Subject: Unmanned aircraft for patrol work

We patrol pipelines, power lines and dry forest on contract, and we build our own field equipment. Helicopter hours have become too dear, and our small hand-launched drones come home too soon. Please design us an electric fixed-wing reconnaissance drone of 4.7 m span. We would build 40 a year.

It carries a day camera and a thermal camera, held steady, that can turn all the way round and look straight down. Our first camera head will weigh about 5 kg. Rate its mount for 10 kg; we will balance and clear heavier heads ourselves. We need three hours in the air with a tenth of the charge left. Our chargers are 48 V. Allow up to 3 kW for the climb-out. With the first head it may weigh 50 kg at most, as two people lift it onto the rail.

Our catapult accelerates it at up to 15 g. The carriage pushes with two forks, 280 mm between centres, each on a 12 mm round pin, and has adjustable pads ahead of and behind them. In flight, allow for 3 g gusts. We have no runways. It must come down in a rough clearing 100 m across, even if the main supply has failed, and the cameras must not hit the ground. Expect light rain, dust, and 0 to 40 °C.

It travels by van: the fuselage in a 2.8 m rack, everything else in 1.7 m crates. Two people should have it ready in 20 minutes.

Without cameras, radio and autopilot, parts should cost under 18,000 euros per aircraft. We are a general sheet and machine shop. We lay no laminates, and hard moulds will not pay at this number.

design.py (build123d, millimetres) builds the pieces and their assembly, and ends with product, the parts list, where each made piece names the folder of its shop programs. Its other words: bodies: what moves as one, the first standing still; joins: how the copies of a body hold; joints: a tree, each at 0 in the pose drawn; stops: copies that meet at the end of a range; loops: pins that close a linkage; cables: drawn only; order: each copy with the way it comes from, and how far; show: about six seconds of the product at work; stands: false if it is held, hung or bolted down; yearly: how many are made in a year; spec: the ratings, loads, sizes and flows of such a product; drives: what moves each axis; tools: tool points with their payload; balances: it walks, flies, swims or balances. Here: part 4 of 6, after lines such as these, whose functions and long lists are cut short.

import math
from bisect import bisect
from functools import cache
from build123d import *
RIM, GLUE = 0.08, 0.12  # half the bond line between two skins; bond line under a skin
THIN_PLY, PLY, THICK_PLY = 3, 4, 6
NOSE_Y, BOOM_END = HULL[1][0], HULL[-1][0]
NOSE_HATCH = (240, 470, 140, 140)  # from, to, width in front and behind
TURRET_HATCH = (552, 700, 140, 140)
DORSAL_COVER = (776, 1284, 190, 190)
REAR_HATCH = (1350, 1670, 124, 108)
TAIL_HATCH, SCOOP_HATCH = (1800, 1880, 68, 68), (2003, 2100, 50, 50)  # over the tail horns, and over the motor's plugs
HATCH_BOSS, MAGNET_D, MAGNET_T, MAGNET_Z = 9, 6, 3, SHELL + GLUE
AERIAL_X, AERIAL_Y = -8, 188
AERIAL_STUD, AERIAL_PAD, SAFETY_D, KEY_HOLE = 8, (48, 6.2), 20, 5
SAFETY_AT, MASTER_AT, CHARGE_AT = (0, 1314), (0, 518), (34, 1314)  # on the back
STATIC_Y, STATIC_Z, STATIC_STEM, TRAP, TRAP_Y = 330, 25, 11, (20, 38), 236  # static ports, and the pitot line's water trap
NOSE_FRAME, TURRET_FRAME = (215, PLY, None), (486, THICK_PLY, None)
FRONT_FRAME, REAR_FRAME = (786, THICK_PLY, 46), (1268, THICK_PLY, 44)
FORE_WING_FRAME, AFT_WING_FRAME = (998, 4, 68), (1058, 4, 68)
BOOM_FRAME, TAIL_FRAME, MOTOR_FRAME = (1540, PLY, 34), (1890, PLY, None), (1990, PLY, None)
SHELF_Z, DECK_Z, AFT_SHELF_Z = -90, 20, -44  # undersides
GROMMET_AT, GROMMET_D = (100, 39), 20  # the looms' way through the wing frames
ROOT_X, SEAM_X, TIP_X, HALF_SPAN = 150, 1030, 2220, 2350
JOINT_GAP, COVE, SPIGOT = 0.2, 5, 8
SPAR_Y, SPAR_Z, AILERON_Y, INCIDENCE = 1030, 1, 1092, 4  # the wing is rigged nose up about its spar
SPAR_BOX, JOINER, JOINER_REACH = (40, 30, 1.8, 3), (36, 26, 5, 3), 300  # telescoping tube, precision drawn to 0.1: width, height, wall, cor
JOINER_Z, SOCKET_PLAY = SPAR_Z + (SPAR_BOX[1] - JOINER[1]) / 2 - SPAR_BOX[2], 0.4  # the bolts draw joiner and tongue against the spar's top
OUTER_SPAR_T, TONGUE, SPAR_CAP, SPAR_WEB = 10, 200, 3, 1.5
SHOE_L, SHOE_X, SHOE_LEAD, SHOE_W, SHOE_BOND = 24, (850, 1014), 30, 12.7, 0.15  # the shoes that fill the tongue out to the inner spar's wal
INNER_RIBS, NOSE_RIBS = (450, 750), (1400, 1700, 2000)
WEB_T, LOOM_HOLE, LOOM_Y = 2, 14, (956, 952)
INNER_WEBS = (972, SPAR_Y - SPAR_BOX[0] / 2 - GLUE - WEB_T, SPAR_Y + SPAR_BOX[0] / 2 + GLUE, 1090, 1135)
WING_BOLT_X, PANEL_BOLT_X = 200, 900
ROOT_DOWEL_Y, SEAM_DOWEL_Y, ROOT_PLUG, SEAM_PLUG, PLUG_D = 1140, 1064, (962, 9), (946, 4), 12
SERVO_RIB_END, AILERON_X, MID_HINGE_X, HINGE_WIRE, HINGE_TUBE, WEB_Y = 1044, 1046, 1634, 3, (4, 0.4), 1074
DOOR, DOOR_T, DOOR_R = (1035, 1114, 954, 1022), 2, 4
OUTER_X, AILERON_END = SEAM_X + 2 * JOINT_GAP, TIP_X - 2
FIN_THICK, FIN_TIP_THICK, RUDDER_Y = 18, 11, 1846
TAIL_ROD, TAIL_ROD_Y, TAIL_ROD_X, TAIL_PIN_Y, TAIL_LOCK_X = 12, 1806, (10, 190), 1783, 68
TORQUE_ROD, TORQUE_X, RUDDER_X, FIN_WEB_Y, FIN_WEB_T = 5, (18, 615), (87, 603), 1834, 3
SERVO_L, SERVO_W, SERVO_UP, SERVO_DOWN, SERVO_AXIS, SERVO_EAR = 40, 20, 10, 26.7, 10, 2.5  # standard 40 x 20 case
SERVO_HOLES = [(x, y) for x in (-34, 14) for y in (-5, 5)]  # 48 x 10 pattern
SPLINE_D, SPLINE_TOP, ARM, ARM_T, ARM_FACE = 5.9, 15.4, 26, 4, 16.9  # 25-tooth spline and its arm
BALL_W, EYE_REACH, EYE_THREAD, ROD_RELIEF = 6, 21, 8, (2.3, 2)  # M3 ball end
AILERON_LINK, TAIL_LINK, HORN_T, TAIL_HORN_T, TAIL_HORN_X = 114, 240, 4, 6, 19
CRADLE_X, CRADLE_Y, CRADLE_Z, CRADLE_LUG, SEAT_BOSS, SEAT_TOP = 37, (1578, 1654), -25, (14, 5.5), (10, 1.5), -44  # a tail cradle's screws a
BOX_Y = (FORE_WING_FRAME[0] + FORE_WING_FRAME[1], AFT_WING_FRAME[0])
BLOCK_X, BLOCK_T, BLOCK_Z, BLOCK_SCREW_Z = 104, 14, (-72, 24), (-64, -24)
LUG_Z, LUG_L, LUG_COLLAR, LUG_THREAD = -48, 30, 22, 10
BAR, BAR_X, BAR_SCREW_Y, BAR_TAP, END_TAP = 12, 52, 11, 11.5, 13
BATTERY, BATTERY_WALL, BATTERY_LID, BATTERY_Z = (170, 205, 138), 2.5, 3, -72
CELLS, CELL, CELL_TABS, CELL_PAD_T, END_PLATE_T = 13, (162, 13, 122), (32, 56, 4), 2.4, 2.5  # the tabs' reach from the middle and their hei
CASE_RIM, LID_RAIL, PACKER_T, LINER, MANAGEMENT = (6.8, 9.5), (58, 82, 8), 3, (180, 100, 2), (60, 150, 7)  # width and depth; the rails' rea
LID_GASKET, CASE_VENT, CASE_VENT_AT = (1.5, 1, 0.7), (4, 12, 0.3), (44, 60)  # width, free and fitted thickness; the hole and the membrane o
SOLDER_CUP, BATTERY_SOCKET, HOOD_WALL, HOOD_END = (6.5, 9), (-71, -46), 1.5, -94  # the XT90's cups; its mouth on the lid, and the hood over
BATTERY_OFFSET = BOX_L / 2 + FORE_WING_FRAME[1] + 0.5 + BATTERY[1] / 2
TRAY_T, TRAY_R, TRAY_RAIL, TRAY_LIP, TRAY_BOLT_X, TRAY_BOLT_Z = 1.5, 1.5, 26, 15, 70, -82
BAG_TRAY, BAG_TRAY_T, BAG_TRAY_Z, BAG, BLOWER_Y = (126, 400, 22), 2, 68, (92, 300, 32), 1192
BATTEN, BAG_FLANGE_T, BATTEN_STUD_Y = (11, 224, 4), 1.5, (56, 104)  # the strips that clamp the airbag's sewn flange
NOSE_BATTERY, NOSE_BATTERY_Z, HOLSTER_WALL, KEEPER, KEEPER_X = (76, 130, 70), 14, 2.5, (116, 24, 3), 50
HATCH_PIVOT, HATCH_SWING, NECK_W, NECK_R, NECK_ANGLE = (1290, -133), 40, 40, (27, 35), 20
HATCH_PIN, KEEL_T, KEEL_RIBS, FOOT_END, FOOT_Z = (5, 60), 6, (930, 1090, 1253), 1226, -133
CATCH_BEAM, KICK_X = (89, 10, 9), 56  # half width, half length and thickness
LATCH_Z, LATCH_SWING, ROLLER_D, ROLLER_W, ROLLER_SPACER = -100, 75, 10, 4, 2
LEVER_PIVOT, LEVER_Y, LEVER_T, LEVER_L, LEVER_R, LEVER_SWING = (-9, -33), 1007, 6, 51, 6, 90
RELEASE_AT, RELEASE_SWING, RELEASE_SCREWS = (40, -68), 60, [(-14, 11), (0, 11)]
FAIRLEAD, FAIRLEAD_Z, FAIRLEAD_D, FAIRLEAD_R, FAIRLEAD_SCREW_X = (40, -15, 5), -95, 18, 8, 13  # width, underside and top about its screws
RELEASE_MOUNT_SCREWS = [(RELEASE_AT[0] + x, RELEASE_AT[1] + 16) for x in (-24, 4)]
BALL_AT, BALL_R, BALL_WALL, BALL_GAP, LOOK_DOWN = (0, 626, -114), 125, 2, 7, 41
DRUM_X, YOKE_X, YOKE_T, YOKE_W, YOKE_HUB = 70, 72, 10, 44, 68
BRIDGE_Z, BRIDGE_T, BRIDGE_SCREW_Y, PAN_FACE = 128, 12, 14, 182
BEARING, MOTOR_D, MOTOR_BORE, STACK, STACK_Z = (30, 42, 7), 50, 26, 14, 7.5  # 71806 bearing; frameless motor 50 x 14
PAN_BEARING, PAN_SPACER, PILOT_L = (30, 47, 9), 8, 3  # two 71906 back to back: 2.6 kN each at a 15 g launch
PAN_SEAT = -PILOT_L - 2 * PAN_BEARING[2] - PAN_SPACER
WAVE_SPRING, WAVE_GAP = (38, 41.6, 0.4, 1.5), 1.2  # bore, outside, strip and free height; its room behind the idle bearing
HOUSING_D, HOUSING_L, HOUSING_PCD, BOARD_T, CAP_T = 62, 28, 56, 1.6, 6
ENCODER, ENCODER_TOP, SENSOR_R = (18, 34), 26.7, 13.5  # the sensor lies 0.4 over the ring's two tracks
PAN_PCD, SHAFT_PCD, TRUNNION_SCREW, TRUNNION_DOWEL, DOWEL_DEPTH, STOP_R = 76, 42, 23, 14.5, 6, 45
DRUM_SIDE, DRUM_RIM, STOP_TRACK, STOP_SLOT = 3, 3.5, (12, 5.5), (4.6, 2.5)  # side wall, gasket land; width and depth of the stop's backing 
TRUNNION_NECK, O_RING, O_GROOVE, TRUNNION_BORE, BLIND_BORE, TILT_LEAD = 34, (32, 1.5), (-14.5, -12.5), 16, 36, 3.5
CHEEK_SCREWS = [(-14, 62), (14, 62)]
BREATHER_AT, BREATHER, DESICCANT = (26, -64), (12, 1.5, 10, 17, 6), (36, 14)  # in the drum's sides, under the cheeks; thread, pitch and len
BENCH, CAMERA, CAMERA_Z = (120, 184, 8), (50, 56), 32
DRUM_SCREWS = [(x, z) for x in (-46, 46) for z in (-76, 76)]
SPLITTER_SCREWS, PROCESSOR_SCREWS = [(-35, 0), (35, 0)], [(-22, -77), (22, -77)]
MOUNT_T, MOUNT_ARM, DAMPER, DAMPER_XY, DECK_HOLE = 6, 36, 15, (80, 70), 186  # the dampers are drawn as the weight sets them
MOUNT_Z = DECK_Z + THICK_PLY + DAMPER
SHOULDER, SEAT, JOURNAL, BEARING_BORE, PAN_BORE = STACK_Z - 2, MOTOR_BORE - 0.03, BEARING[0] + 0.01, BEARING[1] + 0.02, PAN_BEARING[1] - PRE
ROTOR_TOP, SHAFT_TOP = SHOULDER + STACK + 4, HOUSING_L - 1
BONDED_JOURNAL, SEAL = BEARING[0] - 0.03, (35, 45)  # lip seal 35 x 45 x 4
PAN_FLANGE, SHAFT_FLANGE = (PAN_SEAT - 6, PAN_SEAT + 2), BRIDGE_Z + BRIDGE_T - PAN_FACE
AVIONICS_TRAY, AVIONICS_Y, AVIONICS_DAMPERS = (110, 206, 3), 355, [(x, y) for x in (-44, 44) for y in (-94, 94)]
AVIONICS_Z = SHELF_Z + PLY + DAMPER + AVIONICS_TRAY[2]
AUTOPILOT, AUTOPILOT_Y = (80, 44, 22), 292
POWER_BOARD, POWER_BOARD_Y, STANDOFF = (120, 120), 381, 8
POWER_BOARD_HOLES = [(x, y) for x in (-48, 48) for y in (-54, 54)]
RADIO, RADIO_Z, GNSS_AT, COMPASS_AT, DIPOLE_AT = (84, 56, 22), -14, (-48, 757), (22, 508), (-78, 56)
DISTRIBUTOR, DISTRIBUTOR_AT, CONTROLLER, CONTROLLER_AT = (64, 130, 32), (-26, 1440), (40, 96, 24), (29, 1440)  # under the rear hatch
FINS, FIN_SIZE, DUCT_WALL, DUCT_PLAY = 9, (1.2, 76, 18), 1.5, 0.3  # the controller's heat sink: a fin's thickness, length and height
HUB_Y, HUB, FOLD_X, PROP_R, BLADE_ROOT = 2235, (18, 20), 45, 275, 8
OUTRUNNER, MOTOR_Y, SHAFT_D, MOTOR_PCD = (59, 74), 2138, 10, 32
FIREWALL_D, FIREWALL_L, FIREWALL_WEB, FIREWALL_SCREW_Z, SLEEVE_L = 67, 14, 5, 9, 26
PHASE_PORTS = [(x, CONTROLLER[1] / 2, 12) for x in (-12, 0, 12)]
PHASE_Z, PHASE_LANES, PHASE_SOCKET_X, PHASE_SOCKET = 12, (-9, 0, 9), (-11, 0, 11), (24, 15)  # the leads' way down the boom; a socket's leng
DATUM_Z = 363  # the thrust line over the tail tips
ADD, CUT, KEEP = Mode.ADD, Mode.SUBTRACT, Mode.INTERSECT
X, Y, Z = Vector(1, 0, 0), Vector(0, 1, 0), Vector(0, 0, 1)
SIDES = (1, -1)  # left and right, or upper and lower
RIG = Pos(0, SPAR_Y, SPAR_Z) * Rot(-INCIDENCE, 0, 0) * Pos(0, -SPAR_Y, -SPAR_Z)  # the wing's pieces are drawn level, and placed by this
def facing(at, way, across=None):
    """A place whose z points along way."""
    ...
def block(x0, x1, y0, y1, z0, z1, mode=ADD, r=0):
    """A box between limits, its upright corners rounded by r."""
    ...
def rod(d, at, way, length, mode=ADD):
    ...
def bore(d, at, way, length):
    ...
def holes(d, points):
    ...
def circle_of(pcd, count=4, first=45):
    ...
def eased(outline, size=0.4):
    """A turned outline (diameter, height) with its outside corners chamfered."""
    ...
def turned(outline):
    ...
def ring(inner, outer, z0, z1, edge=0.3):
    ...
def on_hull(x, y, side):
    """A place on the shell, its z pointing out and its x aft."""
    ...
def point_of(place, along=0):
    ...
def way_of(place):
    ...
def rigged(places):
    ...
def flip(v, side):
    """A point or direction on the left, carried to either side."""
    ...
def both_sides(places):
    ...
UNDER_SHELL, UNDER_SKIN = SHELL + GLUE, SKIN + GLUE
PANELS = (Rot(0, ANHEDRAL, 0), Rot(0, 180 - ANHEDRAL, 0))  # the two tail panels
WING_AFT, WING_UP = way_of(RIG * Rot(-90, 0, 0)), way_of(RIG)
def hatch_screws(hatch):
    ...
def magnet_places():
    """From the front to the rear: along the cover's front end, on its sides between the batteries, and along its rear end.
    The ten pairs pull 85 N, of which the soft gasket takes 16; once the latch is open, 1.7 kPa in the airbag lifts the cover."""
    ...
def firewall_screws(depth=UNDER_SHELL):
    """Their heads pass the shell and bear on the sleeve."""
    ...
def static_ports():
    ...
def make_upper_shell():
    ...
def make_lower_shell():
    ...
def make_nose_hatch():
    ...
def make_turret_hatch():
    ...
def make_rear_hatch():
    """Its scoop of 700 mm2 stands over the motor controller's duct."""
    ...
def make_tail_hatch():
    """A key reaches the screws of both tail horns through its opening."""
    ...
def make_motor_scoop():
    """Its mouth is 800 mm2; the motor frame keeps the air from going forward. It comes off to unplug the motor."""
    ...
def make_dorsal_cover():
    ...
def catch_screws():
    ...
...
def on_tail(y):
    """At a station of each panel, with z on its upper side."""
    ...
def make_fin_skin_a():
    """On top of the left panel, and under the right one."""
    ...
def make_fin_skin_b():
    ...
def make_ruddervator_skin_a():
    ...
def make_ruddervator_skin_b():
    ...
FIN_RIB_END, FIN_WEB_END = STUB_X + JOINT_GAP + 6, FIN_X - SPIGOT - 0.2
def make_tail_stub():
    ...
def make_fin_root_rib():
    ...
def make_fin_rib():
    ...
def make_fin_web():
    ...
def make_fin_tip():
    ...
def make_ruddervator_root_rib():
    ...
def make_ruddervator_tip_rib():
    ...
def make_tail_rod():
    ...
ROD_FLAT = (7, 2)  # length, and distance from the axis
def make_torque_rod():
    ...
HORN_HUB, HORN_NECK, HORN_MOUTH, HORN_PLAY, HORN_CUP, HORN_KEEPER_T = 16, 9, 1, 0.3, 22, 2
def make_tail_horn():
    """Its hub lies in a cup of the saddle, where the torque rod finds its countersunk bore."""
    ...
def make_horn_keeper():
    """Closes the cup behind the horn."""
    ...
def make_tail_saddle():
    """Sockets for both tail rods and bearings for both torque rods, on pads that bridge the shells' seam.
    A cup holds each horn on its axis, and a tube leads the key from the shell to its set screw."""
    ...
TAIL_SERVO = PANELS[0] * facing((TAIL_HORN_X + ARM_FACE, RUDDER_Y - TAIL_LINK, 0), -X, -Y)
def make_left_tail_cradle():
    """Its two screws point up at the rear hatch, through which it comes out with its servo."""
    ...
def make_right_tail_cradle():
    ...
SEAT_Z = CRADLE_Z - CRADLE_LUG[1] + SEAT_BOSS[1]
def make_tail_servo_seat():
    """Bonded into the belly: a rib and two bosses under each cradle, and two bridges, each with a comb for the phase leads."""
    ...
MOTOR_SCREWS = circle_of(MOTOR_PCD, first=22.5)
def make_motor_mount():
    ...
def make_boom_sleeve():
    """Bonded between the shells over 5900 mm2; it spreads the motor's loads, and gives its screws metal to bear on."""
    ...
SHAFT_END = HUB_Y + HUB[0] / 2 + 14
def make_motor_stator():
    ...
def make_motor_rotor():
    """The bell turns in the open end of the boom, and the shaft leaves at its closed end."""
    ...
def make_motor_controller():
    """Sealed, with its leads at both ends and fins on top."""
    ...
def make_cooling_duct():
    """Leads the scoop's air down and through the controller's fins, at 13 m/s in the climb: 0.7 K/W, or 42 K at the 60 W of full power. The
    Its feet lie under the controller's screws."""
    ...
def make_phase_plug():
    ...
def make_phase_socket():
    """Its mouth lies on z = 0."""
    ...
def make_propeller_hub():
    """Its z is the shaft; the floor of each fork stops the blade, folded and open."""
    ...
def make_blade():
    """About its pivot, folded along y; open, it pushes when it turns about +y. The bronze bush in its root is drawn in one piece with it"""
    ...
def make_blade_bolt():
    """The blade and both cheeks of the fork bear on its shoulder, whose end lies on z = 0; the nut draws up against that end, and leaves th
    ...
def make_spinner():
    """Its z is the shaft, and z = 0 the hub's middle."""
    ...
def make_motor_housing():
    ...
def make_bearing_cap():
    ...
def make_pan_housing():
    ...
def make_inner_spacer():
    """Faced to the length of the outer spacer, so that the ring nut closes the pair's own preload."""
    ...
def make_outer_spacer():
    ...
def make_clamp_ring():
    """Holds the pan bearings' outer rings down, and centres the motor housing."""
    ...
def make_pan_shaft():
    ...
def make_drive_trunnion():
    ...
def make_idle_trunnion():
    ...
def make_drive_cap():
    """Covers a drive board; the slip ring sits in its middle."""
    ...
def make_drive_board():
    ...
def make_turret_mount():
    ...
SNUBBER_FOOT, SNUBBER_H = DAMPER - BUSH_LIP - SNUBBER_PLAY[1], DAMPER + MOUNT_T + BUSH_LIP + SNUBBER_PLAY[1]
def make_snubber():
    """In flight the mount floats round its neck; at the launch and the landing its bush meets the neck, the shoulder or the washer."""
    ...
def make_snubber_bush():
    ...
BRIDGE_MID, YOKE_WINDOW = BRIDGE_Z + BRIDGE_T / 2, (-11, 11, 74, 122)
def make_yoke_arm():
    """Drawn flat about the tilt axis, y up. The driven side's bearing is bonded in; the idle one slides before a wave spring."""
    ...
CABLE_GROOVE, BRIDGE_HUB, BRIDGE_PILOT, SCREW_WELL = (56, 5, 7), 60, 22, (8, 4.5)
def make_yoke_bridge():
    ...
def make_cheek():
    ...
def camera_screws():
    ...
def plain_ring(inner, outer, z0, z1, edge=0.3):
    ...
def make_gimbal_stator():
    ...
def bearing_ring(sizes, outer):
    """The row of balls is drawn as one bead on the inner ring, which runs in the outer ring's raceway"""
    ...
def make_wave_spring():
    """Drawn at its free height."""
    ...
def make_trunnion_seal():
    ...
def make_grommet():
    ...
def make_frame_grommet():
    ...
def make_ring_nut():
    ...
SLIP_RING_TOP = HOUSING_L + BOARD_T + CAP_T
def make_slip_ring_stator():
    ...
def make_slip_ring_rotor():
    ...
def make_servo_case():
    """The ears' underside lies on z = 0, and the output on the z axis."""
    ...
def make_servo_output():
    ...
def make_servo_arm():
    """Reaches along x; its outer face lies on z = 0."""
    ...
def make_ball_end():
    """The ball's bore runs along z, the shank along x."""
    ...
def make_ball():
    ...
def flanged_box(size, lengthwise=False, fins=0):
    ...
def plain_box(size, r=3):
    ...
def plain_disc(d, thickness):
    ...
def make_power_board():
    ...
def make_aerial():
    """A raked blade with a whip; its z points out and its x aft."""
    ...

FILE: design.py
def make_gnss_aerial():
    with BuildPart() as part:
        Cylinder(27, 16, align=(Align.CENTER, Align.CENTER, Align.MIN))
        fillet(part.edges().sort_by(Axis.Z)[-1], 8)
    return part.part


def socket(d, length):
    """A keyed round socket whose mouth lies on z = 0."""
    with BuildPart() as part:
        rod(d, (0, 0, 0), -Z, length)
        bore(d - 3.9, (0, 0, 0), -Z, 5.2)
        block(-0.8, 0.8, 0, d / 2 - 1.1, -5.2, 0, CUT)
    return part.part


def plug(d, length):
    with BuildPart() as part:
        rod(d, (0, 0, 0), Z, length)
        rod(d - 4, (0, 0, 0), -Z, 5)
        block(-0.7, 0.7, 0, d / 2 - 1.2, -5, 0)
    return part.part


def make_safety_socket():
    with BuildPart() as part:
        add(Pos(0, 0, 2.5) * socket(SAFETY_D, 26))
        ring(SAFETY_D - 0.1, SAFETY_D + 6, 0, 2.5)
    return part.part


def make_safety_plug():
    with BuildPart() as part:
        add(plug(SAFETY_D, 2))
        ring(SAFETY_D - 1, SAFETY_D + 6, 1.5, 3.5, 0.5)  # a flat head, with a rim for the fingertips
        rod(SAFETY_D, (0, 0, 1.5), Z, 2)
    return part.part


TURRET_DAMPER, TRAY_DAMPER = (25, 6, 18), (15, 4, 10)  # diameter, thread and stud


def damper(d, size, stud):
    """A hollow bell of silicone between a foot and a core, as soft sideways as upright; drawn solid"""
    with BuildPart() as part:
        turned([(0, 0), (d, 0), (d, 3), (0.9 * d, DAMPER - 6), (0.6 * d, DAMPER - 2), (0.6 * d, DAMPER), (0, DAMPER)])
        rod(size, (0, 0, -stud), Z, DAMPER + 2 * stud)
    return part.part


def make_water_trap():
    with BuildPart() as part:
        turned(eased([(0, 0), (TRAP[0], 0), TRAP, (0, TRAP[1])], 1.5))
    return part.part


def make_thumb_screw():
    with BuildPart() as part:
        turned(eased([(0, -12), (4, -12), (4, 0), (8, 0), (8, 6), (16, 6), (16, 9.5), (0, 9.5)]))
        with Locations((0, 0, 8)):
            with PolarLocations(8, 24):
                Box(0.8, 0.8, 4, rotation=(0, 0, 45), mode=CUT)
    return part.part


def make_standoff():
    with BuildPart() as part:
        with BuildSketch():
            RegularPolygon(2.75, 6, major_radius=False)
        extrude(amount=STANDOFF)
        rod(3, (0, 0, 0), -Z, 5)
        bore(3, (0, 0, STANDOFF), -Z, 6)
    return part.part


def hex_socket(key, top, depth):
    with BuildSketch(Plane.XY.offset(top)) as recess:
        RegularPolygon(key / 2, 6, major_radius=False)
    extrude(recess.sketch, -depth, mode=CUT)


@cache
def screw(kind, d, length):
    """A cap, button, countersunk, tapping or set screw; the face that bears, or the top of a countersunk or set screw, lies on z = 0."""
    shank = [(0, -length), (0.77 * d, -length), (d, 0.12 * d - length)]
    head = {"cap": [(d, 0), (1.5 * d + 1, 0), (1.5 * d + 1, 0.9 * d), (1.3 * d + 1, d), (0, d)],
            "button": [(d, 0), (1.9 * d - 0.9 * (d > 5), 0), (1.9 * d - 0.9 * (d > 5), 0.1 * d), (1.5 * d, 0.36 * d), (0.8 * d, 0.55 * d), (0, 0.55 * d)],
            "countersunk": [(d, -0.62 * d), (2.24 * d, 0), (0, 0)],
            "tapping": [(d, 0), (1.9 * d, 0), (1.9 * d, 0.48 * d), (1.25 * d, 0.83 * d), (0, 0.83 * d)],
            "set": [(d, 0), (0, 0)]}[kind]
    if kind == "tapping":
        shank = [(0, -length), (0.2 * d, -length), (d, 0.8 * d - length)]
    with BuildPart() as part:
        turned(shank + head)
        hex_socket({"cap": 0.8, "set": 0.5}.get(kind, 0.62) * d, head[-1][1], 0.4 * d)
    return part.part


def nut(d, flats, height, flange=0, rim=0):
    with BuildPart() as part:
        with BuildSketch():
            RegularPolygon(flats / 2, 6, major_radius=False)
            holes(d, [(0, 0)])
        extrude(amount=height)
        if flange:
            turned([(d, 0), (flange, 0), (flange, rim), (flats, 2 * rim), (d, 2 * rim)])
    return part.part


@cache
def pin(d, length):
    with BuildPart() as part:
        turned(eased([(0, 0), (d, 0), (d, length), (0, length)], d / 10 if d < 10 else 0.2))
    return part.part


# ======== Places

AIR = Pos(0, 0, DATUM_Z)
BALL = Pos(BALL_AT)
DRUM = BALL * Rot(LOOK_DOWN, 0, 0)
PAN = BALL * Pos(0, 0, PAN_FACE)
YOKE_FACES = [BALL * facing((side * (YOKE_X + YOKE_T), 0, 0), X * side, Y * side) for side in SIDES]
TRUNNIONS = [DRUM * facing((side * (YOKE_X + YOKE_T), 0, 0), X * side, Y * side) for side in SIDES]
GIMBAL_DRIVES = [PAN * Rot(0, 0, 180), YOKE_FACES[0]]
BENCH_BACK, BENCH_FRONT = (DRUM * facing((0, end * BENCH[2] / 2, 0), -Y, X) for end in SIDES)
PAN_BEARINGS, PAN_SPACERS = [PAN * Pos(0, 0, z) for z in (PAN_SEAT, -PILOT_L - PAN_BEARING[2])], PAN * Pos(0, 0, PAN_SEAT + PAN_BEARING[2])
BEARINGS = [face * Pos(0, 0, -YOKE_T) for face in YOKE_FACES]
DRUM_WALLS = [DRUM * facing((side * (DRUM_X - DRUM_SIDE), *BREATHER_AT), X * -side) for side in SIDES]  # their inner faces
OVER = Rot(180, 0, 0)

TAIL_UP = [PANELS[0], PANELS[1] * Rot(180, 0, 0)]  # along each panel, with z on its upper side


def in_wings(x, thickness, y=SPAR_Y):
    """A flat rib in each wing."""
    return rigged([facing((x, y, 0), X, Y), facing((-x - thickness, y, 0), X, Y)])


def along_wings(y, z=0):
    """A piece that is drawn along x, in each wing."""
    return rigged([Pos(0, y, z), Pos(0, y, z) * Rot(0, 0, 180)])


def upright_in_wings(y, thickness):
    return rigged([facing((0, y + thickness, 0), -Y, X), facing((0, y, 0), Y, -X)])


def outboard(x, y, z):
    return [facing((side * x, y, z), X * side, Y * side) for side in SIDES]


def in_fins(x, y):
    return [panel * facing((x, y, 0), X, Y) for panel in PANELS]


SERVOS = [*(RIG * facing(flip(AILERON_SERVO, side), X * -side, -Y) for side in SIDES),
          *(facing(flip(TAIL_SERVO.position, side), flip(way_of(TAIL_SERVO), side), -Y) for side in SIDES),
          facing((0, sum(FRONT_FRAME[:2]), LATCH_Z), Y, -X), facing((RELEASE_AT[0], BOX_Y[1] - SERVO_DOWN - 1, RELEASE_AT[1]), -Y, X), COVER_SERVO]
ARM_WAYS = [-WING_UP, -WING_UP, *(way_of(up) for up in TAIL_UP), -Z, Z, Z]
ARMS = [facing(point_of(servo, ARM_FACE), way_of(servo), way) for servo, way in zip(SERVOS, ARM_WAYS)]
CRANKS = [arm * Pos(ARM, 0, 0) for arm in ARMS]
LATCH_CRANKS = CRANKS[4::2]
LINKS = [WING_AFT * AILERON_LINK] * 2 + [Y * TAIL_LINK] * 2
ARM_BALLS = [facing(point_of(crank, BALL_W / 2), way_of(crank), link) for crank, link in zip(CRANKS, LINKS)]
HORN_BALLS = [facing(ball.position + link, way_of(ball) * turn, -link) for ball, link, turn in zip(ARM_BALLS, LINKS, (-1, -1, 1, 1))]
PUSHRODS = [facing(ball.position + link / 2, link) for ball, link in zip(ARM_BALLS, LINKS)]
BATTERIES = [Pos(0, SPAR_Y + end * BATTERY_OFFSET, BATTERY_Z) for end in (-1, 1)]
CELL_STACKS, BATTERY_LIDS = ([battery * Pos(0, 0, z) for battery in BATTERIES] for z in (BATTERY_WALL, CASE_H))
END_PLATES = [stack * facing((0, end * STACK_ROOM / 2, CELL[2] / 2), Y * end, X) for stack in CELL_STACKS for end in (-1, 1)]
PACKERS = [lid * Pos(side * sum(LID_RAIL[:2]) / 2, 0, -LID_RAIL[2] - PACKER_T) for lid in BATTERY_LIDS for side in SIDES]
LINERS = [stack * facing((side * (BATTERY[0] / 2 - BATTERY_WALL), 0, CELL[2] / 2), X * -side, Y) for stack in CELL_STACKS for side in SIDES]
BATTERY_SOCKETS = [lid * facing((*BATTERY_SOCKET, SOCKET_Z), Y, X) for lid in BATTERY_LIDS]
WING_PLUGS = rigged([*outboard(ROOT_X, *ROOT_PLUG), *outboard(SEAM_X, *SEAM_PLUG)])
FIREWALL, PROPELLER = facing((0, MOTOR_Y, 0), -Y, X), facing((0, HUB_Y, 0), Y, X)
BLADES = [Pos(FOLD_X, HUB_Y, 0), Pos(-FOLD_X, HUB_Y, 0) * Rot(0, 180, 0)]
AERIAL = on_hull(AERIAL_X, AERIAL_Y, -1)
SAFETY, MASTER, CHARGE = (on_hull(*at, 1) for at in (SAFETY_AT, MASTER_AT, CHARGE_AT))
HOLSTER, KEEPER_Y = facing((0, NOSE_FRAME[0] - GLUE, 0), -Y, X), sum(NOSE_FRAME[:2])
SHOES = [wing * Pos(x, 0, 0) * Rot(a, 0, 0) * Pos(0, (OUTER_SPAR_T + SHOE_W) / 2 + SHOE_BOND, 0) for wing in along_wings(SPAR_Y, JOINER_Z) for a in (0, 180) for x in SHOE_X]
FRAME_GROMMETS = [facing((side * GROMMET_AT[0], y, GROMMET_AT[1]), Y * end) for y, end in zip(BOX_Y, (-1, 1)) for side in SIDES]
RADIO_AT = facing((0, TURRET_FRAME[0], RADIO_Z), -Y, X)
AFT_UNITS = [Pos(*at, AFT_SHELF_Z + PLY) for at in (DISTRIBUTOR_AT, CONTROLLER_AT)]
CRADLE_FIXINGS = [Pos(side * CRADLE_X, y, CRADLE_Z) for side in SIDES for y in CRADLE_Y]
PHASE_SOCKETS = [facing((x, sum(MOTOR_FRAME[:2]) + PHASE_SOCKET[1], PHASE_Z), Y) for x in PHASE_SOCKET_X]
BAG_FLOOR = BAG_TRAY_Z + BAG_TRAY_T
BATTEN_TOP = BAG_FLOOR + BAG_FLANGE_T + BATTEN[2]
ON_DECK, ON_SHELF = [Pos(x, BALL_AT[1] + y, DECK_Z + THICK_PLY) for x, y in TURRET_DAMPERS], [Pos(x, AVIONICS_Y + y, SHELF_Z + PLY) for x, y in AVIONICS_DAMPERS]
DECK_SNUBBERS, DOOR_FIXINGS = [Pos(x, BALL_AT[1] + y, DECK_Z + THICK_PLY) for x, y in SNUBBERS], rigged(both_sides(door_screws()))
UNDER_DECK, DECK_WASHER = Pos(0, 0, -THICK_PLY) * OVER, 1.6
HATCHES = {"Nose": NOSE_HATCH, "Turret": TURRET_HATCH, "Rear": REAR_HATCH, "Tail": TAIL_HATCH, "Scoop": SCOOP_HATCH}
SCREWED_HATCHES = [place for hatch in HATCHES.values() for place in hatch_screws(hatch)]
TRAY_ENDS = [(sum(FRONT_FRAME[:2]), 1, THICK_PLY), (FORE_WING_FRAME[0], -1, 4), (sum(AFT_WING_FRAME[:2]), 1, 4), (REAR_FRAME[0], -1, THICK_PLY)]
BOLTED_UNITS = [(RADIO_AT, ear_holes(RADIO), 3, THICK_PLY), (AFT_UNITS[0], ear_holes(DISTRIBUTOR, lengthwise=True), 3, PLY),
                (AFT_UNITS[1], ear_holes(CONTROLLER, lengthwise=True), 3 + DUCT_WALL, PLY), (SERVOS[4], SERVO_HOLES, SERVO_EAR, THICK_PLY)]  # place, holes, flange, panel
EYE_AT = (0, RISER_Y, LEVER_PIVOT[1] + LEVER_R + RISER_EYE[0] / 2 - math.sqrt(RISER_EYE[0] ** 2 - LEVER_T ** 2) / 2)


def sill_places(k):
    plane = sill_plane(*SILLS[k])
    return [facing(flip(plane.origin, side), flip(plane.x_dir, side).cross(Y), flip(plane.x_dir, side)) * Pos(0, 0, -THICK_PLY / 2) for side in SIDES]


# Standard parts: designation, shape and the place of each copy, its z pointing the way it comes from.
# Machine screws in metal without a lock nut go in with medium threadlocker; those of hatches, doors, cradles, firewall, airbag tray, wings and tail have a nylon patch, as it would craze the skins.
FLANGE_NUT = ("serrated flange nut M4, class 8, zinc plated", (4, 7, 4.6, 10, 0.8))
STANDARD = {
    "Box screw": ("ISO10642 M4x12", ("countersunk", 4, 12), [facing((x, y, z), Y * end) for y, end, spots in ((FORE_WING_FRAME[0], -1, FRONT_BOX_SCREWS), (sum(AFT_WING_FRAME[:2]), 1, REAR_BOX_SCREWS))
                                                             for x, z in spots]),
    "Tray bolt": ("ISO7380 M4x12", ("button", 4, 12), [facing((x, y + end * TRAY_T, z), Y * end) for y, end, _ in TRAY_ENDS for x, z in TRAY_BOLTS]),
    "Airbag tray screw": ("ISO7380 M4x16", ("button", 4, 16), [Pos(x, SPAR_Y + y, BATTEN_TOP) for x, y in BAG_TRAY_SCREWS]),
    "Batten stud": ("STUD M4x15", (4, 15), [Pos(x, SPAR_Y + y, BAG_TRAY_Z) for x, y in BATTEN_STUDS]),
    "Batten nut": ("ISO10511 M4", (4, 7, 5), [Pos(x, SPAR_Y + y, BATTEN_TOP) for x, y in BATTEN_STUDS]),
    "Blower stud": ("STUD M3x12", (3, 12), [Pos(x, BLOWER_Y + y, BAG_TRAY_Z) for x, y in BLOWER_SCREWS]),
    "Blower nut": ("ISO10511 M3", (3, 5.5, 4), [Pos(x, BLOWER_Y + y, BAG_FLOOR + BLOWER_FOOT) for x, y in BLOWER_SCREWS]),
    "Lid screw": ("TAPPING 2.9x9.5", ("tapping", 2.9, 9.5), [lid * Pos(*seat) for lid in BATTERY_LIDS for seat in LID_SCREWS]),
    "Hatch screw": ("ISO7380 M3x6", ("button", 3, 6), SCREWED_HATCHES),
    "Door screw": ("ISO7380 M3x6", ("button", 3, 6), DOOR_FIXINGS),
    "Catch screw": ("TAPPING 2.9x9.5", ("tapping", 2.9, 9.5), catch_screws()),
    "Servo screw": ("TAPPING 2.9x9.5", ("tapping", 2.9, 9.5), [servo * Pos(x, y, SERVO_EAR) for servo in SERVOS[:4] + SERVOS[5:] for x, y in SERVO_HOLES]),
    "Arm screw": ("ISO7380 M3x6", ("button", 3, 6), ARMS),
    "Cradle screw": ("ISO7380 M3x8", ("button", 3, 8), CRADLE_FIXINGS),
    "Rod end screw": ("ISO4762 M3x10", ("cap", 3, 10), [ball * Pos(0, 0, BALL_W / 2) for ball in ARM_BALLS + HORN_BALLS]),
    "Roller screw": ("ISO7380 M3x10", ("button", 3, 10), [crank * Pos(0, 0, ROLLER_SPACER + ROLLER_W) for crank in LATCH_CRANKS]),
    "Sear screw": ("ISO7380 M3x10", ("button", 3, 10), [CRANKS[5] * Pos(0, 0, LEVER_T)]),
    "Neck screw": ("TAPPING 3.5x19", ("tapping", 3.5, 19), neck_screws()),
    "Horn set screw": ("ISO4026 M3x5", ("set", 3, 5), [p * facing((TAIL_HORN_X + TAIL_HORN_T / 2, 0, -ROD_FLAT[1] - 5), -Z) for p in on_tail(RUDDER_Y)]),
    "Tail lock screw": ("ISO7380 M3x12", ("button", 3, 12), [p * Pos(TAIL_LOCK_X, 0, TAIL_ROD / 2 + 2) for p in on_tail(TAIL_ROD_Y)]),
    "Wing bolt": ("ISO7380 M6x25", ("button", 6, 25), [RIG * Pos(side * WING_BOLT_X, SPAR_Y, SPAR_Z + SPAR_BOX[1] / 2) for side in SIDES]),
    "Panel bolt": ("ISO7380 M5x16", ("button", 5, 16), [RIG * Pos(side * PANEL_BOLT_X, SPAR_Y, SPAR_Z + SPAR_BOX[1] / 2) for side in SIDES]),
    "Autopilot screw": ("ISO7380 M3x6", ("button", 3, 6), [Pos(x, y, AVIONICS_Z + 3) for x, y in ear_holes(AUTOPILOT, (0, AUTOPILOT_Y))]),
    "Board screw": ("ISO7380 M3x6", ("button", 3, 6), [Pos(x, POWER_BOARD_Y + y, AVIONICS_Z + STANDOFF + BOARD_T) for x, y in POWER_BOARD_HOLES]),
    "Unit screw": ("ISO7380 M3x14", ("button", 3, 14), [at * Pos(x, y, flange) for at, spots, flange, _ in BOLTED_UNITS for x, y in spots]),
    "Unit washer": ("ISO7089 M3", (3.2, 7, 0, 0.5), [at * Pos(x, y, -panel) * OVER for at, spots, _, panel in BOLTED_UNITS for x, y in spots]),
    "Unit nut": ("ISO10511 M3", (3, 5.5, 4), [at * Pos(x, y, -panel - 0.5) * OVER for at, spots, _, panel in BOLTED_UNITS for x, y in spots]),
    "Motor screw": ("ISO4762 M4x12", ("cap", 4, 12), [FIREWALL * Pos(x, y, FIREWALL_WEB) for x, y in MOTOR_SCREWS]),
    "Firewall screw": ("ISO7380 M4x8", ("button", 4, 8), firewall_screws()),
    "Spinner screw": ("ISO4762 M4x12", ("cap", 4, 12), [facing((0, SHAFT_END + 5, 0), Y)]),
    "Turret screw": ("ISO4762 M4x12", ("cap", 4, 12), [Pos(x, BALL_AT[1] + y, MOUNT_Z + MOUNT_T) for x, y in circle_of(PAN_PCD)]),
    "Snubber bolt": ("ISO4762 M6x45", ("cap", 6, 45), [p * Pos(0, 0, SNUBBER_H + DECK_WASHER) for p in DECK_SNUBBERS]),
    "Drive screw": ("ISO4762 M3x40", ("cap", 3, 40), [drive * Pos(x, y, SLIP_RING_TOP - 3) for drive in GIMBAL_DRIVES for x, y in circle_of(HOUSING_PCD)]),
    "Cap screw": ("ISO4762 M3x10", ("cap", 3, 10), [YOKE_FACES[1] * Pos(x, y, 3) for x, y in circle_of(HOUSING_PCD)]),
    "Cheek screw": ("ISO4762 M3x12", ("cap", 3, 12), [face * Pos(y, z, 4) for face in YOKE_FACES for y, z in CHEEK_SCREWS]),
    "Bridge screw": ("ISO4762 M4x20", ("cap", 4, 20), [face * Pos(side * BRIDGE_SCREW_Y, BRIDGE_MID, 0) for face in YOKE_FACES for side in SIDES]),
    "Shaft screw": ("ISO4762 M4x12", ("cap", 4, 12), [BALL * Pos(x, y, BRIDGE_Z + SCREW_WELL[1]) * OVER for x, y in circle_of(SHAFT_PCD)]),
    "Trunnion screw": ("ISO7380 M4x12", ("button", 4, 12), [t * Pos(0, side * TRUNNION_SCREW, -18) for t in TRUNNIONS for side in SIDES]),
    "Camera screw": ("ISO4762 M3x10", ("cap", 3, 10), [BENCH_BACK * Pos(x, z, -3) * OVER for x, z in camera_screws()]),
    "Bench screw": ("ISO4762 M3x16", ("cap", 3, 16), [*(BENCH_BACK * Pos(x, z, 0) * OVER for x, z in SPLITTER_SCREWS), *(BENCH_FRONT * Pos(x, z, 0) for x, z in PROCESSOR_SCREWS)]),
    "Drum screw": ("TAPPING 3.5x22", ("tapping", 3.5, 22), [BENCH_BACK * Pos(x, z, -4) * OVER for x, z in DRUM_SCREWS]),
    "Tray nut": (*FLANGE_NUT, [facing((x, y - end * t, z), Y * -end) for y, end, t in TRAY_ENDS for x, z in TRAY_BOLTS]),
    "Shelf nut": (*FLANGE_NUT, [p * end for end in (Pos(0, 0, -PLY) * OVER, Pos(0, 0, DAMPER + AVIONICS_TRAY[2])) for p in ON_SHELF]),
    "Deck washer": ("large washer ISO7093 M6, 18 x 1.6, zinc steel", (6.4, 18, 0, DECK_WASHER), [p * UNDER_DECK for p in ON_DECK + DECK_SNUBBERS] + [p * Pos(0, 0, SNUBBER_H) for p in DECK_SNUBBERS]),
    "Deck nut": ("ISO7040 M6", (6, 10, 7), [p * UNDER_DECK * Pos(0, 0, DECK_WASHER) for p in ON_DECK + DECK_SNUBBERS] + [p * Pos(0, 0, DAMPER + MOUNT_T) for p in ON_DECK]),
    "Blade washer": ("ISO7089 M5", (5.3, 10, 0, 1), [blade * Pos(0, 0, -HUB[1] / 2) * OVER for blade in BLADES]),
    "Blade nut": ("ISO7040 M5", (5, 8, 6.2), [blade * Pos(0, 0, -HUB[1] / 2 - 1) * OVER for blade in BLADES]),
    "Aerial nut": ("ISO4035 M8", (8, 13, 4), [AERIAL * Pos(0, 0, -AERIAL_PAD[1]) * OVER]),
    "Breather nut": ("ISO4035 M12x1.5", (12, 18, 6), DRUM_WALLS[:1]),
    "Hatch insert": ("INSERT M3x4", (3, 4, -4, 0), [p * Pos(0, 0, -UNDER_SHELL - 0.1) for p in SCREWED_HATCHES]),
    "Door insert": ("INSERT M3x4", (3, 4, -4, 0), [p * Pos(0, 0, -DOOR_T - 0.1) for p in DOOR_FIXINGS]),
    "Cradle insert": ("INSERT M3x4", (3, 4, -4, 0), [p * Pos(0, 0, SEAT_Z - CRADLE_Z - 0.1) for p in CRADLE_FIXINGS]),
    "Mount insert": ("INSERT M4x6", (4, 5, -6, 0), [facing((x, BOX_Y[1], z), Y) for x, z in RELEASE_MOUNT_SCREWS]),
    "Holster insert": ("INSERT M4x6", (4, 5, -6, 0), [HOLSTER * Pos(x, z, 0) * OVER for x, z in KEEPER_SCREWS]),
    "Roller spacer": ("steel spacer 3.2 x 5 x 2", (3.2, 5, 0, ROLLER_SPACER), LATCH_CRANKS),
    "Roller": ("BEARING 623", (3, ROLLER_D, 0, ROLLER_W), [crank * Pos(0, 0, ROLLER_SPACER) for crank in LATCH_CRANKS]),  # its outer ring turns, drawn in one piece
    "Ledge magnet": ("MAGNET 6x3", (MAGNET_D, MAGNET_T), [p * Pos(0, 0, -MAGNET_Z - 2 * MAGNET_T) for p in magnet_places()]),
    "Cover magnet": ("MAGNET 6x3", (MAGNET_D, MAGNET_T), [p * Pos(0, 0, -MAGNET_Z) * OVER for p in magnet_places()]),
    "Root dowel": ("ISO2338 8x20", (8, 20), rigged(outboard(ROOT_X + JOINT_GAP + THICK_PLY - 20, ROOT_DOWEL_Y, 0))),
    "Seam dowel": ("ISO2338 6x20", (6, 20), rigged(outboard(SEAM_X - 8, SEAM_DOWEL_Y, 0))),
    "Tail pin": ("ISO2338 6x20", (6, 20), in_fins(FIN_RIB_END - 20, TAIL_PIN_Y)),
    "Hatch pin": ("ISO2338 5x60", HATCH_PIN, [facing((-HATCH_PIN[1] / 2, *HATCH_PIVOT), X)]),
    "Lever pin": ("ISO2338 5x20", LEVER_PIN, [facing((LEVER_PIVOT[0], BOX_Y[0] + LEVER_PIN[1], LEVER_PIVOT[1]), -Y)]),
    "Hub pin": ("ISO2338 3x20", (3, HUB[1]), [Pos(0, HUB_Y, -HUB[1] / 2)]),
    "Stop pin": ("ISO2338 4x14", (4, 14), [face * Pos(0, STOP_R, -14) for face in YOKE_FACES]),
    "Trunnion dowel": ("ISO2338 3x10", (3, 10), [t * Pos(0, side * TRUNNION_DOWEL, -27) for t in TRUNNIONS for side in SIDES]),
    "Bridge dowel": ("ISO2338 4x16", (4, 16), [face * Pos(0, BRIDGE_MID, -YOKE_T - 8) for face in YOKE_FACES]),
}


def fitted(places, shape):
    return [AIR * place * shape for place in places]


def standard(name):
    _, sizes, places = STANDARD[name]
    shape = screw(*sizes) if isinstance(sizes[0], str) else {2: pin, 3: nut, 4: lambda *s: plain_ring(*s, 0.05), 5: nut}[len(sizes)](*sizes)
    return fitted(places, shape)


if __name__ == "__main__":
    assembly = Compound(children=[
        AIR * make_lower_shell(),  # Lower shell-1
        AIR * make_upper_shell(),  # Upper shell-1
        AIR * facing((0, NOSE_Y, 0), -Y) * make_pitot_nose(),  # Pitot nose-1
        AIR * make_nose_hatch(),  # Nose hatch-1
        AIR * make_turret_hatch(),  # Turret hatch-1
        AIR * make_rear_hatch(),  # Rear hatch-1

        AIR * make_tail_hatch(),  # Tail hatch-1
        AIR * make_dorsal_cover(),  # Dorsal cover-1
        AIR * make_cover_catch(),  # Cover catch-1
        AIR * make_latch_mount(),  # Latch mount-1
        AIR * make_cover_grip(),  # Cover grip-1
        AIR * make_parachute_hatch(),  # Parachute hatch-1
        AIR * make_nose_ledge(),  # Nose ledge-1
        AIR * make_turret_ledge(),  # Turret ledge-1
        AIR * make_rear_ledge(),  # Rear ledge-1
        AIR * make_tail_ledge(),  # Tail ledge-1
        AIR * make_scoop_ledge(),  # Scoop ledge-1
        AIR * make_front_dorsal_ledge(),  # Front dorsal ledge-1
        AIR * make_rear_dorsal_ledge(),  # Rear dorsal ledge-1
        AIR * gasket(NOSE_HATCH),  # Nose gasket-1
        AIR * gasket(TURRET_HATCH),  # Turret gasket-1
        AIR * gasket(REAR_HATCH),  # Rear gasket-1
        AIR * gasket(TAIL_HATCH),  # Tail gasket-1
        AIR * gasket(SCOOP_HATCH),  # Scoop gasket-1
        AIR * gasket(DORSAL_COVER),  # Dorsal gasket-1
        AIR * make_inlet_grille(),  # Inlet grille-1
        AIR * make_vent_grille(),  # Vent grille-1
        AIR * make_motor_scoop(),  # Motor scoop-1
        AIR * make_left_launch_rest(),  # Left launch rest-1
        AIR * make_right_launch_rest(),  # Right launch rest-1
        AIR * make_rear_launch_rest(),  # Rear launch rest-1
        *fitted(static_ports(), make_static_port()),  # Static port
        AIR * Pos(0, TRAP_Y, SHELF_Z + PLY) * make_water_trap(),  # Water trap-1
        AIR * make_aerial_pad(),  # Aerial pad-1
        AIR * frame_place(NOSE_FRAME) * make_nose_frame(),  # Nose frame-1
        AIR * frame_place(TURRET_FRAME) * make_turret_frame(),  # Turret frame-1
        AIR * frame_place(FRONT_FRAME) * make_front_battery_frame(),  # Front battery frame-1
        AIR * frame_place(FORE_WING_FRAME) * make_front_wing_frame(),  # Front wing frame-1
        AIR * frame_place(AFT_WING_FRAME) * make_rear_wing_frame(),  # Rear wing frame-1
        AIR * frame_place(REAR_FRAME) * make_rear_battery_frame(),  # Rear battery frame-1
        AIR * frame_place(BOOM_FRAME) * make_boom_frame(),  # Boom frame-1
        AIR * frame_place(TAIL_FRAME) * make_tail_frame(),  # Tail frame-1
        AIR * frame_place(MOTOR_FRAME) * make_motor_frame(),  # Motor frame-1
        *fitted([Rot(0, a, 0) * Pos(0, 0, -THICK_PLY / 2) for a in (0, 180)], make_front_longeron()),  # Front longeron
        *fitted([Rot(0, a, 0) * Pos(0, 0, -THICK_PLY / 2) for a in (0, 180)], make_rear_longeron()),  # Rear longeron
        AIR * Pos(0, 0, SHELF_Z) * make_avionics_shelf(),  # Avionics shelf-1
        AIR * Pos(0, 0, DECK_Z) * make_turret_deck(),  # Turret deck-1
        AIR * Pos(0, 0, AFT_SHELF_Z) * make_aft_shelf(),  # Aft shelf-1
        *fitted(sill_places(0), make_front_sill()),  # Front sill
        *fitted(sill_places(1), make_rear_sill()),  # Rear sill
        *fitted(FRAME_GROMMETS, make_frame_grommet()),  # Frame grommet
        *fitted([facing((x, SPAR_Y, 0), X, Z) for x in (BLOCK_X, -BLOCK_X - BLOCK_T)], make_joiner_block()),  # Joiner block
        *fitted(outboard(BLOCK_X + BLOCK_T, SPAR_Y, LUG_Z), make_launch_lug()),  # Launch lug
        *fitted([Pos(side * BAR_X, SPAR_Y, BAG_TRAY_Z - BAR) for side in SIDES], make_cross_bar()),  # Cross bar
        *fitted([battery * Pos(0, 0, -TRAY_T) for battery in BATTERIES], make_battery_tray()),  # Battery tray
        *fitted(BATTERIES, make_battery_case()),  # Battery case
        *fitted(BATTERY_LIDS, make_battery_lid()),  # Battery lid
        *fitted([lid * Pos(0, 0, -LID_GASKET[2]) for lid in BATTERY_LIDS], make_lid_gasket()),  # Lid gasket
        *fitted([lid * Pos(*CASE_VENT_AT, BATTERY_LID) for lid in BATTERY_LIDS], plain_disc(*CASE_VENT[1:])),  # Case vent
        *fitted(CELL_STACKS, make_cell_stack()),  # Cell stack
        *fitted([stack * Pos(0, y, 0) for stack in CELL_STACKS for y in PAD_Y], make_cell_pad()),  # Cell pad
        *fitted(END_PLATES, make_end_plate()),  # End plate
        *fitted(PACKERS, plain_box((*PACKER, PACKER_T), 2)),  # Cell packer
        *fitted(LINERS, plain_box(LINER, 2)),  # Cell liner
        *fitted(BATTERY_LIDS, make_management_board()),  # Management board
        *fitted(BATTERY_SOCKETS, make_battery_socket()),  # Battery socket
        *fitted(BATTERY_SOCKETS, make_battery_plug()),  # Battery plug
        *fitted(BATTERIES, make_battery_strap()),  # Battery strap
        AIR * HOLSTER * make_battery_holster(),  # Battery holster-1
        AIR * facing((0, KEEPER_Y, NOSE_BATTERY_Z), -Y, X) * plain_box((*NOSE_BATTERY[::2], NOSE_BATTERY[1]), 6),  # Nose battery-1
        AIR * facing((0, KEEPER_Y, NOSE_BATTERY_Z), Y, X) * make_battery_keeper(),  # Battery keeper-1
        *fitted([facing((x, KEEPER_Y + KEEPER[2], z), Y) for x, z in KEEPER_SCREWS], make_thumb_screw()),  # Keeper screw
        AIR * Pos(0, SPAR_Y, BAG_TRAY_Z) * make_airbag_tray(),  # Airbag tray-1
        AIR * Pos(0, BAG_END, BAG_FLOOR) * make_airbag(),  # Airbag-1
        *fitted([Pos(side * BAR_X, SPAR_Y, BAG_FLOOR + BAG_FLANGE_T) for side in SIDES], make_bag_batten()),  # Bag batten
        AIR * Pos(0, BLOWER_Y, BAG_FLOOR) * make_blower(),  # Blower-1
        AIR * facing((0, BAG_END + 9, BAG_FLOOR + BLOWER[2] / 2 + 1), Y, -X) * make_bag_clamp(),  # Bag clamp-1
        AIR * make_hatch_hinge(),  # Hatch hinge-1
        AIR * make_hatch_neck(),  # Hatch neck-1
        AIR * make_hatch_keel(),  # Hatch keel-1
        AIR * make_hatch_catch(),  # Hatch catch-1
        *fitted([Pos(side * KICK_X, KICK_Y, KICK_Z) for side in SIDES], make_kick_spring()),  # Kick spring
        AIR * make_parachute(),  # Parachute-1
        AIR * Pos(LEVER_PIVOT[0], SPAR_Y, LEVER_PIVOT[1]) * make_release_bracket(),  # Release bracket-1
        AIR * facing((LEVER_PIVOT[0], LEVER_Y + LEVER_T, LEVER_PIVOT[1]), -Y, X) * make_release_lever(),  # Release lever-1
        AIR * facing(EYE_AT, X, Y) * make_riser_eye(),  # Riser eye-1
        AIR * ARMS[5] * make_sear(),  # Sear-1
        AIR * facing((RELEASE_AT[0], BOX_Y[0], RELEASE_AT[1]), Y) * make_sear_stud(),  # Sear stud-1
        AIR * Pos(0, SPAR_Y, FAIRLEAD_Z) * make_fairlead(),  # Fairlead-1
        AIR * SERVOS[5] * make_release_mount(),  # Release mount-1
        AIR * Pos(0, AVIONICS_Y, AVIONICS_Z - AVIONICS_TRAY[2]) * make_avionics_tray(),  # Avionics tray-1
        AIR * Pos(0, AUTOPILOT_Y, AVIONICS_Z) * flanged_box(AUTOPILOT),  # Autopilot-1
        AIR * Pos(0, POWER_BOARD_Y, AVIONICS_Z + STANDOFF) * make_power_board(),  # Power board-1
        *fitted([Pos(x, POWER_BOARD_Y + y, AVIONICS_Z) for x, y in POWER_BOARD_HOLES], make_standoff()),  # Standoff
        AIR * RADIO_AT * flanged_box(RADIO, fins=10),  # Radio-1
        AIR * Pos(*COMPASS_AT, DECK_Z + THICK_PLY) * plain_box((30, 22, 9)),  # Compass-1
        AIR * Pos(*GNSS_AT, DECK_Z + THICK_PLY) * make_gnss_aerial(),  # Satellite aerial-1
        AIR * AERIAL * make_aerial(),  # Link aerial-1
        AIR * facing((DIPOLE_AT[0], TURRET_FRAME[0], DIPOLE_AT[1]), -Y, X) * plain_box((14, 52, 2)),  # Dipole-1
        *fitted(ON_DECK, damper(*TURRET_DAMPER)),  # Turret damper
        *fitted(DECK_SNUBBERS, make_snubber()),  # Snubber
        *fitted([place * Pos(0, 0, DAMPER) for place in DECK_SNUBBERS], make_snubber_bush()),  # Snubber bush
        *fitted(ON_SHELF, damper(*TRAY_DAMPER)),  # Tray damper
        AIR * AFT_UNITS[0] * flanged_box(DISTRIBUTOR, True),  # Distribution unit-1
        AIR * AFT_UNITS[1] * make_motor_controller(),  # Motor controller-1
        AIR * make_cooling_duct(),  # Cooling duct-1
        *fitted([AFT_UNITS[1] * facing(port, Y) for port in PHASE_PORTS] + PHASE_SOCKETS, make_phase_plug()),  # Phase plug
        *fitted(PHASE_SOCKETS, make_phase_socket()),  # Phase socket
        AIR * SAFETY * make_safety_socket(),  # Safety socket-1
        AIR * SAFETY * Pos(0, 0, 2.5) * make_safety_plug(),  # Safety plug-1
        AIR * MASTER * make_safety_socket(),  # Master socket-1
        AIR * MASTER * Pos(0, 0, 2.5) * make_safety_plug(),  # Master plug-1
        AIR * CHARGE * make_safety_socket(),  # Charge socket-1
        AIR * CHARGE * Pos(0, 0, 2.5) * make_safety_plug(),  # Charge cap-1
        AIR * RIG * Pos(0, SPAR_Y, JOINER_Z) * make_joiner(),  # Joiner-1
        *fitted(rigged(outboard(JOINER_END, SPAR_Y, JOINER_Z)), make_joiner_plug()),  # Joiner plug
        AIR * RIG * make_left_root_fairing(),  # Left root fairing-1
        AIR * RIG * make_right_root_fairing(),  # Right root fairing-1
        AIR * RIG * make_left_inner_top_skin(),  # Left inner top skin-1
        AIR * RIG * make_right_inner_top_skin(),  # Right inner top skin-1
        AIR * RIG * make_left_inner_bottom_skin(),  # Left inner bottom skin-1
        AIR * RIG * make_right_inner_bottom_skin(),  # Right inner bottom skin-1
        *fitted(along_wings(SPAR_Y, SPAR_Z), make_inner_spar()),  # Inner spar
        *fitted(in_wings(ROOT_X + JOINT_GAP, THICK_PLY), make_root_rib()),  # Root rib
        *fitted(in_wings(INNER_RIBS[0], THIN_PLY), make_first_rib()),  # First rib
        *fitted(in_wings(INNER_RIBS[1], THIN_PLY), make_second_rib()),  # Second rib
        *fitted(in_wings(INNER_RIBS[0], THIN_PLY), make_first_rib_nose()),  # First rib nose
        *fitted(in_wings(INNER_RIBS[1], THIN_PLY), make_second_rib_nose()),  # Second rib nose
        *fitted(upright_in_wings(INNER_WEBS[0], WEB_T), make_nose_web()),  # Nose web
        *fitted(upright_in_wings(INNER_WEBS[1], WEB_T), make_front_spar_web()),  # Front spar web
        *fitted(upright_in_wings(INNER_WEBS[2], WEB_T), make_rear_spar_web()),  # Rear spar web
        *fitted(upright_in_wings(INNER_WEBS[3], WEB_T), make_middle_web()),  # Middle web
        *fitted(upright_in_wings(INNER_WEBS[4], WEB_T), make_trailing_web()),  # Trailing web
        *fitted(in_wings(SEAM_X - THICK_PLY, THICK_PLY), make_end_rib()),  # End rib
        *fitted(WING_PLUGS, socket(PLUG_D, 12)),  # Wing socket
        *fitted([place * Pos(0, 0, JOINT_GAP) for place in WING_PLUGS], plug(PLUG_D, 14)),  # Wing plug
        AIR * RIG * make_left_outer_top_skin(),  # Left outer top skin-1
        AIR * RIG * make_right_outer_top_skin(),  # Right outer top skin-1
        AIR * RIG * make_left_outer_bottom_skin(),  # Left outer bottom skin-1
        AIR * RIG * make_right_outer_bottom_skin(),  # Right outer bottom skin-1
        *fitted(upright_in_wings(SPAR_FACES[0], OUTER_SPAR_T), make_outer_spar()),  # Outer spar
        *fitted(SHOES, make_tongue_shoe()),  # Tongue shoe
        *fitted(upright_in_wings(WEB_Y, THIN_PLY), make_rear_web()),  # Rear web
        *fitted(in_wings(NOSE_RIBS[0], THIN_PLY), make_first_nose_rib()),  # First nose rib
        *fitted(in_wings(NOSE_RIBS[1], THIN_PLY), make_second_nose_rib()),  # Second nose rib
        *fitted(in_wings(NOSE_RIBS[2], THIN_PLY), make_third_nose_rib()),  # Third nose rib
        AIR * RIG * make_left_servo_rib(),  # Left servo rib-1
        AIR * RIG * make_right_servo_rib(),  # Right servo rib-1
        AIR * RIG * make_left_servo_door(),  # Left servo door-1
        AIR * RIG * make_right_servo_door(),  # Right servo door-1
        AIR * RIG * make_left_wing_tip(),  # Left wing tip-1
        AIR * RIG * make_right_wing_tip(),  # Right wing tip-1
        AIR * RIG * make_left_erosion_strip(),  # Left erosion strip-1
        AIR * RIG * make_right_erosion_strip(),  # Right erosion strip-1
        *fitted([RIG * Pos(side * MID_HINGE_X, AILERON_Y, 0) for side in SIDES], make_hinge_bracket()),  # Hinge bracket
        *fitted(along_wings(AILERON_Y), make_hinge_wire()),  # Hinge wire
        *fitted([wing * Pos(x, 0, 0) for x in HINGE_TUBE_X for wing in along_wings(AILERON_Y)], make_hinge_tube()),  # Hinge tube
        *fitted([RIG * Rot(0, a, 0) for a in (0, 180)], make_aileron_skin_a()),  # Aileron skin A
        *fitted([RIG * Rot(0, a, 0) for a in (0, 180)], make_aileron_skin_b()),  # Aileron skin B
        *fitted(in_wings(AILERON_X, HORN_T, AILERON_Y), make_aileron_horn()),  # Aileron horn
        *fitted(in_wings(HORN_RIB_X, HINGE_RIB_T, AILERON_Y), make_aileron_root_rib()),  # Aileron root rib
        *fitted([place for x in HINGE_RIBS for place in in_wings(x, HINGE_RIB_T, AILERON_Y)], make_aileron_hinge_rib()),  # Aileron hinge rib
        *fitted(in_wings(AILERON_END - HINGE_RIB_T, HINGE_RIB_T, AILERON_Y), make_aileron_tip_rib()),  # Aileron tip rib
        AIR * make_tail_saddle(),  # Tail saddle-1
        AIR * make_left_tail_cradle(),  # Left tail cradle-1
        AIR * make_right_tail_cradle(),  # Right tail cradle-1
        AIR * make_tail_servo_seat(),  # Tail servo seat-1
        *fitted(PANELS, make_tail_stub()),  # Tail stub
        *fitted(PANELS, make_fin_skin_a()),  # Fin skin A
        *fitted(PANELS, make_fin_skin_b()),  # Fin skin B
        *fitted(PANELS, make_fin_root_rib()),  # Fin root rib
        *fitted(in_fins(TAIL_ROD_X[1] - THIN_PLY, TAIL_ROD_Y), make_fin_rib()),  # Fin rib
        *fitted([panel * facing((0, FIN_WEB_Y + FIN_WEB_T, 0), -Y, X) for panel in PANELS], make_fin_web()),  # Fin web
        *fitted(PANELS, make_fin_tip()),  # Fin tip
        *fitted(on_tail(TAIL_ROD_Y), make_tail_rod()),  # Tail rod
        *fitted(PANELS, make_ruddervator_skin_a()),  # Ruddervator skin A
        *fitted(PANELS, make_ruddervator_skin_b()),  # Ruddervator skin B
        *fitted(in_fins(RUDDER_X[0], RUDDER_Y), make_ruddervator_root_rib()),  # Ruddervator root rib
        *fitted(in_fins(RUDDER_X[1] - HINGE_RIB_T, RUDDER_Y), make_ruddervator_tip_rib()),  # Ruddervator tip rib
        *fitted(on_tail(RUDDER_Y), make_torque_rod()),  # Torque rod
        *fitted([p * facing((TAIL_HORN_X, 0, 0), X, Y) for p in on_tail(RUDDER_Y)], make_tail_horn()),  # Tail horn
        *fitted([p * facing((TAIL_HORN_X - HORN_PLAY, 0, 0), -X) for p in on_tail(RUDDER_Y)], make_horn_keeper()),  # Horn keeper
        *fitted(SERVOS, make_servo_case()),  # Servo case
        *fitted(SERVOS, make_servo_output()),  # Servo output
        *fitted(ARMS, make_servo_arm()),  # Servo arm
        *fitted(PUSHRODS[:2], make_aileron_pushrod()),  # Aileron pushrod
        *fitted(PUSHRODS[2:], make_tail_pushrod()),  # Tail pushrod
        *fitted(ARM_BALLS + HORN_BALLS, make_ball_end()),  # Rod end
        *fitted(ARM_BALLS + HORN_BALLS, make_ball()),  # Rod end ball
        AIR * FIREWALL * make_motor_mount(),  # Motor mount-1
        AIR * FIREWALL * make_boom_sleeve(),  # Boom sleeve-1
        AIR * FIREWALL * make_motor_stator(),  # Motor stator-1
        AIR * FIREWALL * make_motor_rotor(),  # Motor rotor-1
        AIR * PROPELLER * make_propeller_hub(),  # Propeller hub-1
        AIR * PROPELLER * make_spinner(),  # Spinner-1
        *fitted(BLADES, make_blade()),  # Blade
        *fitted([blade * Pos(0, 0, -HUB[1] / 2) for blade in BLADES], make_blade_bolt()),  # Blade bolt
        AIR * Pos(*BALL_AT[:2], MOUNT_Z) * make_turret_mount(),  # Turret mount-1
        AIR * PAN * make_pan_housing(),  # Pan housing-1
        AIR * PAN * make_pan_shaft(),  # Pan shaft-1
        AIR * PAN * plain_ring(*SEAL, PAN_FLANGE[0], PAN_SEAT - 2),  # Pan seal-1
        AIR * PAN * Pos(0, 0, -PILOT_L) * make_ring_nut(),  # Ring nut-1
        AIR * PAN * make_slip_ring_stator(),  # Slip ring stator-1
        AIR * PAN * make_slip_ring_rotor(),  # Slip ring rotor-1
        *fitted(PAN_BEARINGS, bearing_ring(PAN_BEARING, outer=True)),  # Pan bearing outer ring
        *fitted(PAN_BEARINGS, bearing_ring(PAN_BEARING, outer=False)),  # Pan bearing inner ring
        AIR * PAN_SPACERS * make_outer_spacer(),  # Outer spacer-1
        AIR * PAN_SPACERS * make_inner_spacer(),  # Inner spacer-1
        AIR * PAN * Pos(0, 0, -PILOT_L) * make_clamp_ring(),  # Clamp ring-1
        *fitted(BEARINGS, bearing_ring(BEARING, outer=True)),  # Bearing outer ring
        *fitted(BEARINGS, bearing_ring(BEARING, outer=False)),  # Bearing inner ring

        AIR * YOKE_FACES[1] * Pos(0, 0, (WAVE_GAP - WAVE_SPRING[3]) / 2 - PILOT_L) * make_wave_spring(),  # Wave spring-1
        *fitted(GIMBAL_DRIVES, make_motor_housing()),  # Motor housing
        *fitted([drive * Pos(0, 0, STACK_Z) for drive in GIMBAL_DRIVES], make_gimbal_stator()),  # Gimbal stator
        *fitted(GIMBAL_DRIVES, plain_ring(MOTOR_BORE, 33.8, SHOULDER, ROTOR_TOP)),  # Gimbal rotor
        *fitted(GIMBAL_DRIVES, plain_ring(*ENCODER, ROTOR_TOP, ENCODER_TOP)),  # Encoder ring
        *fitted([drive * Pos(0, 0, HOUSING_L) for drive in GIMBAL_DRIVES], make_drive_board()),  # Drive board
        *fitted([drive * Pos(0, 0, HOUSING_L + BOARD_T) for drive in GIMBAL_DRIVES], make_drive_cap()),  # Drive cap
        AIR * BALL * Pos(0, 0, BRIDGE_Z) * make_yoke_bridge(),  # Yoke bridge-1
        *fitted([face * Pos(0, 0, -YOKE_T) for face in YOKE_FACES], make_yoke_arm()),  # Yoke arm
        AIR * YOKE_FACES[1] * make_bearing_cap(),  # Bearing cap-1
        AIR * YOKE_FACES[1] * Pos(0, 0, 1) * make_grommet(),  # Grommet-1
        *fitted([BALL * Rot(0, 0, a) for a in (0, 180)], make_cheek()),  # Cheek
        AIR * TRUNNIONS[0] * make_drive_trunnion(),  # Drive trunnion-1
        AIR * TRUNNIONS[1] * make_idle_trunnion(),  # Idle trunnion-1
        *fitted([t * Pos(0, 0, sum(O_GROOVE) / 2) for t in TRUNNIONS], make_trunnion_seal()),  # Trunnion seal
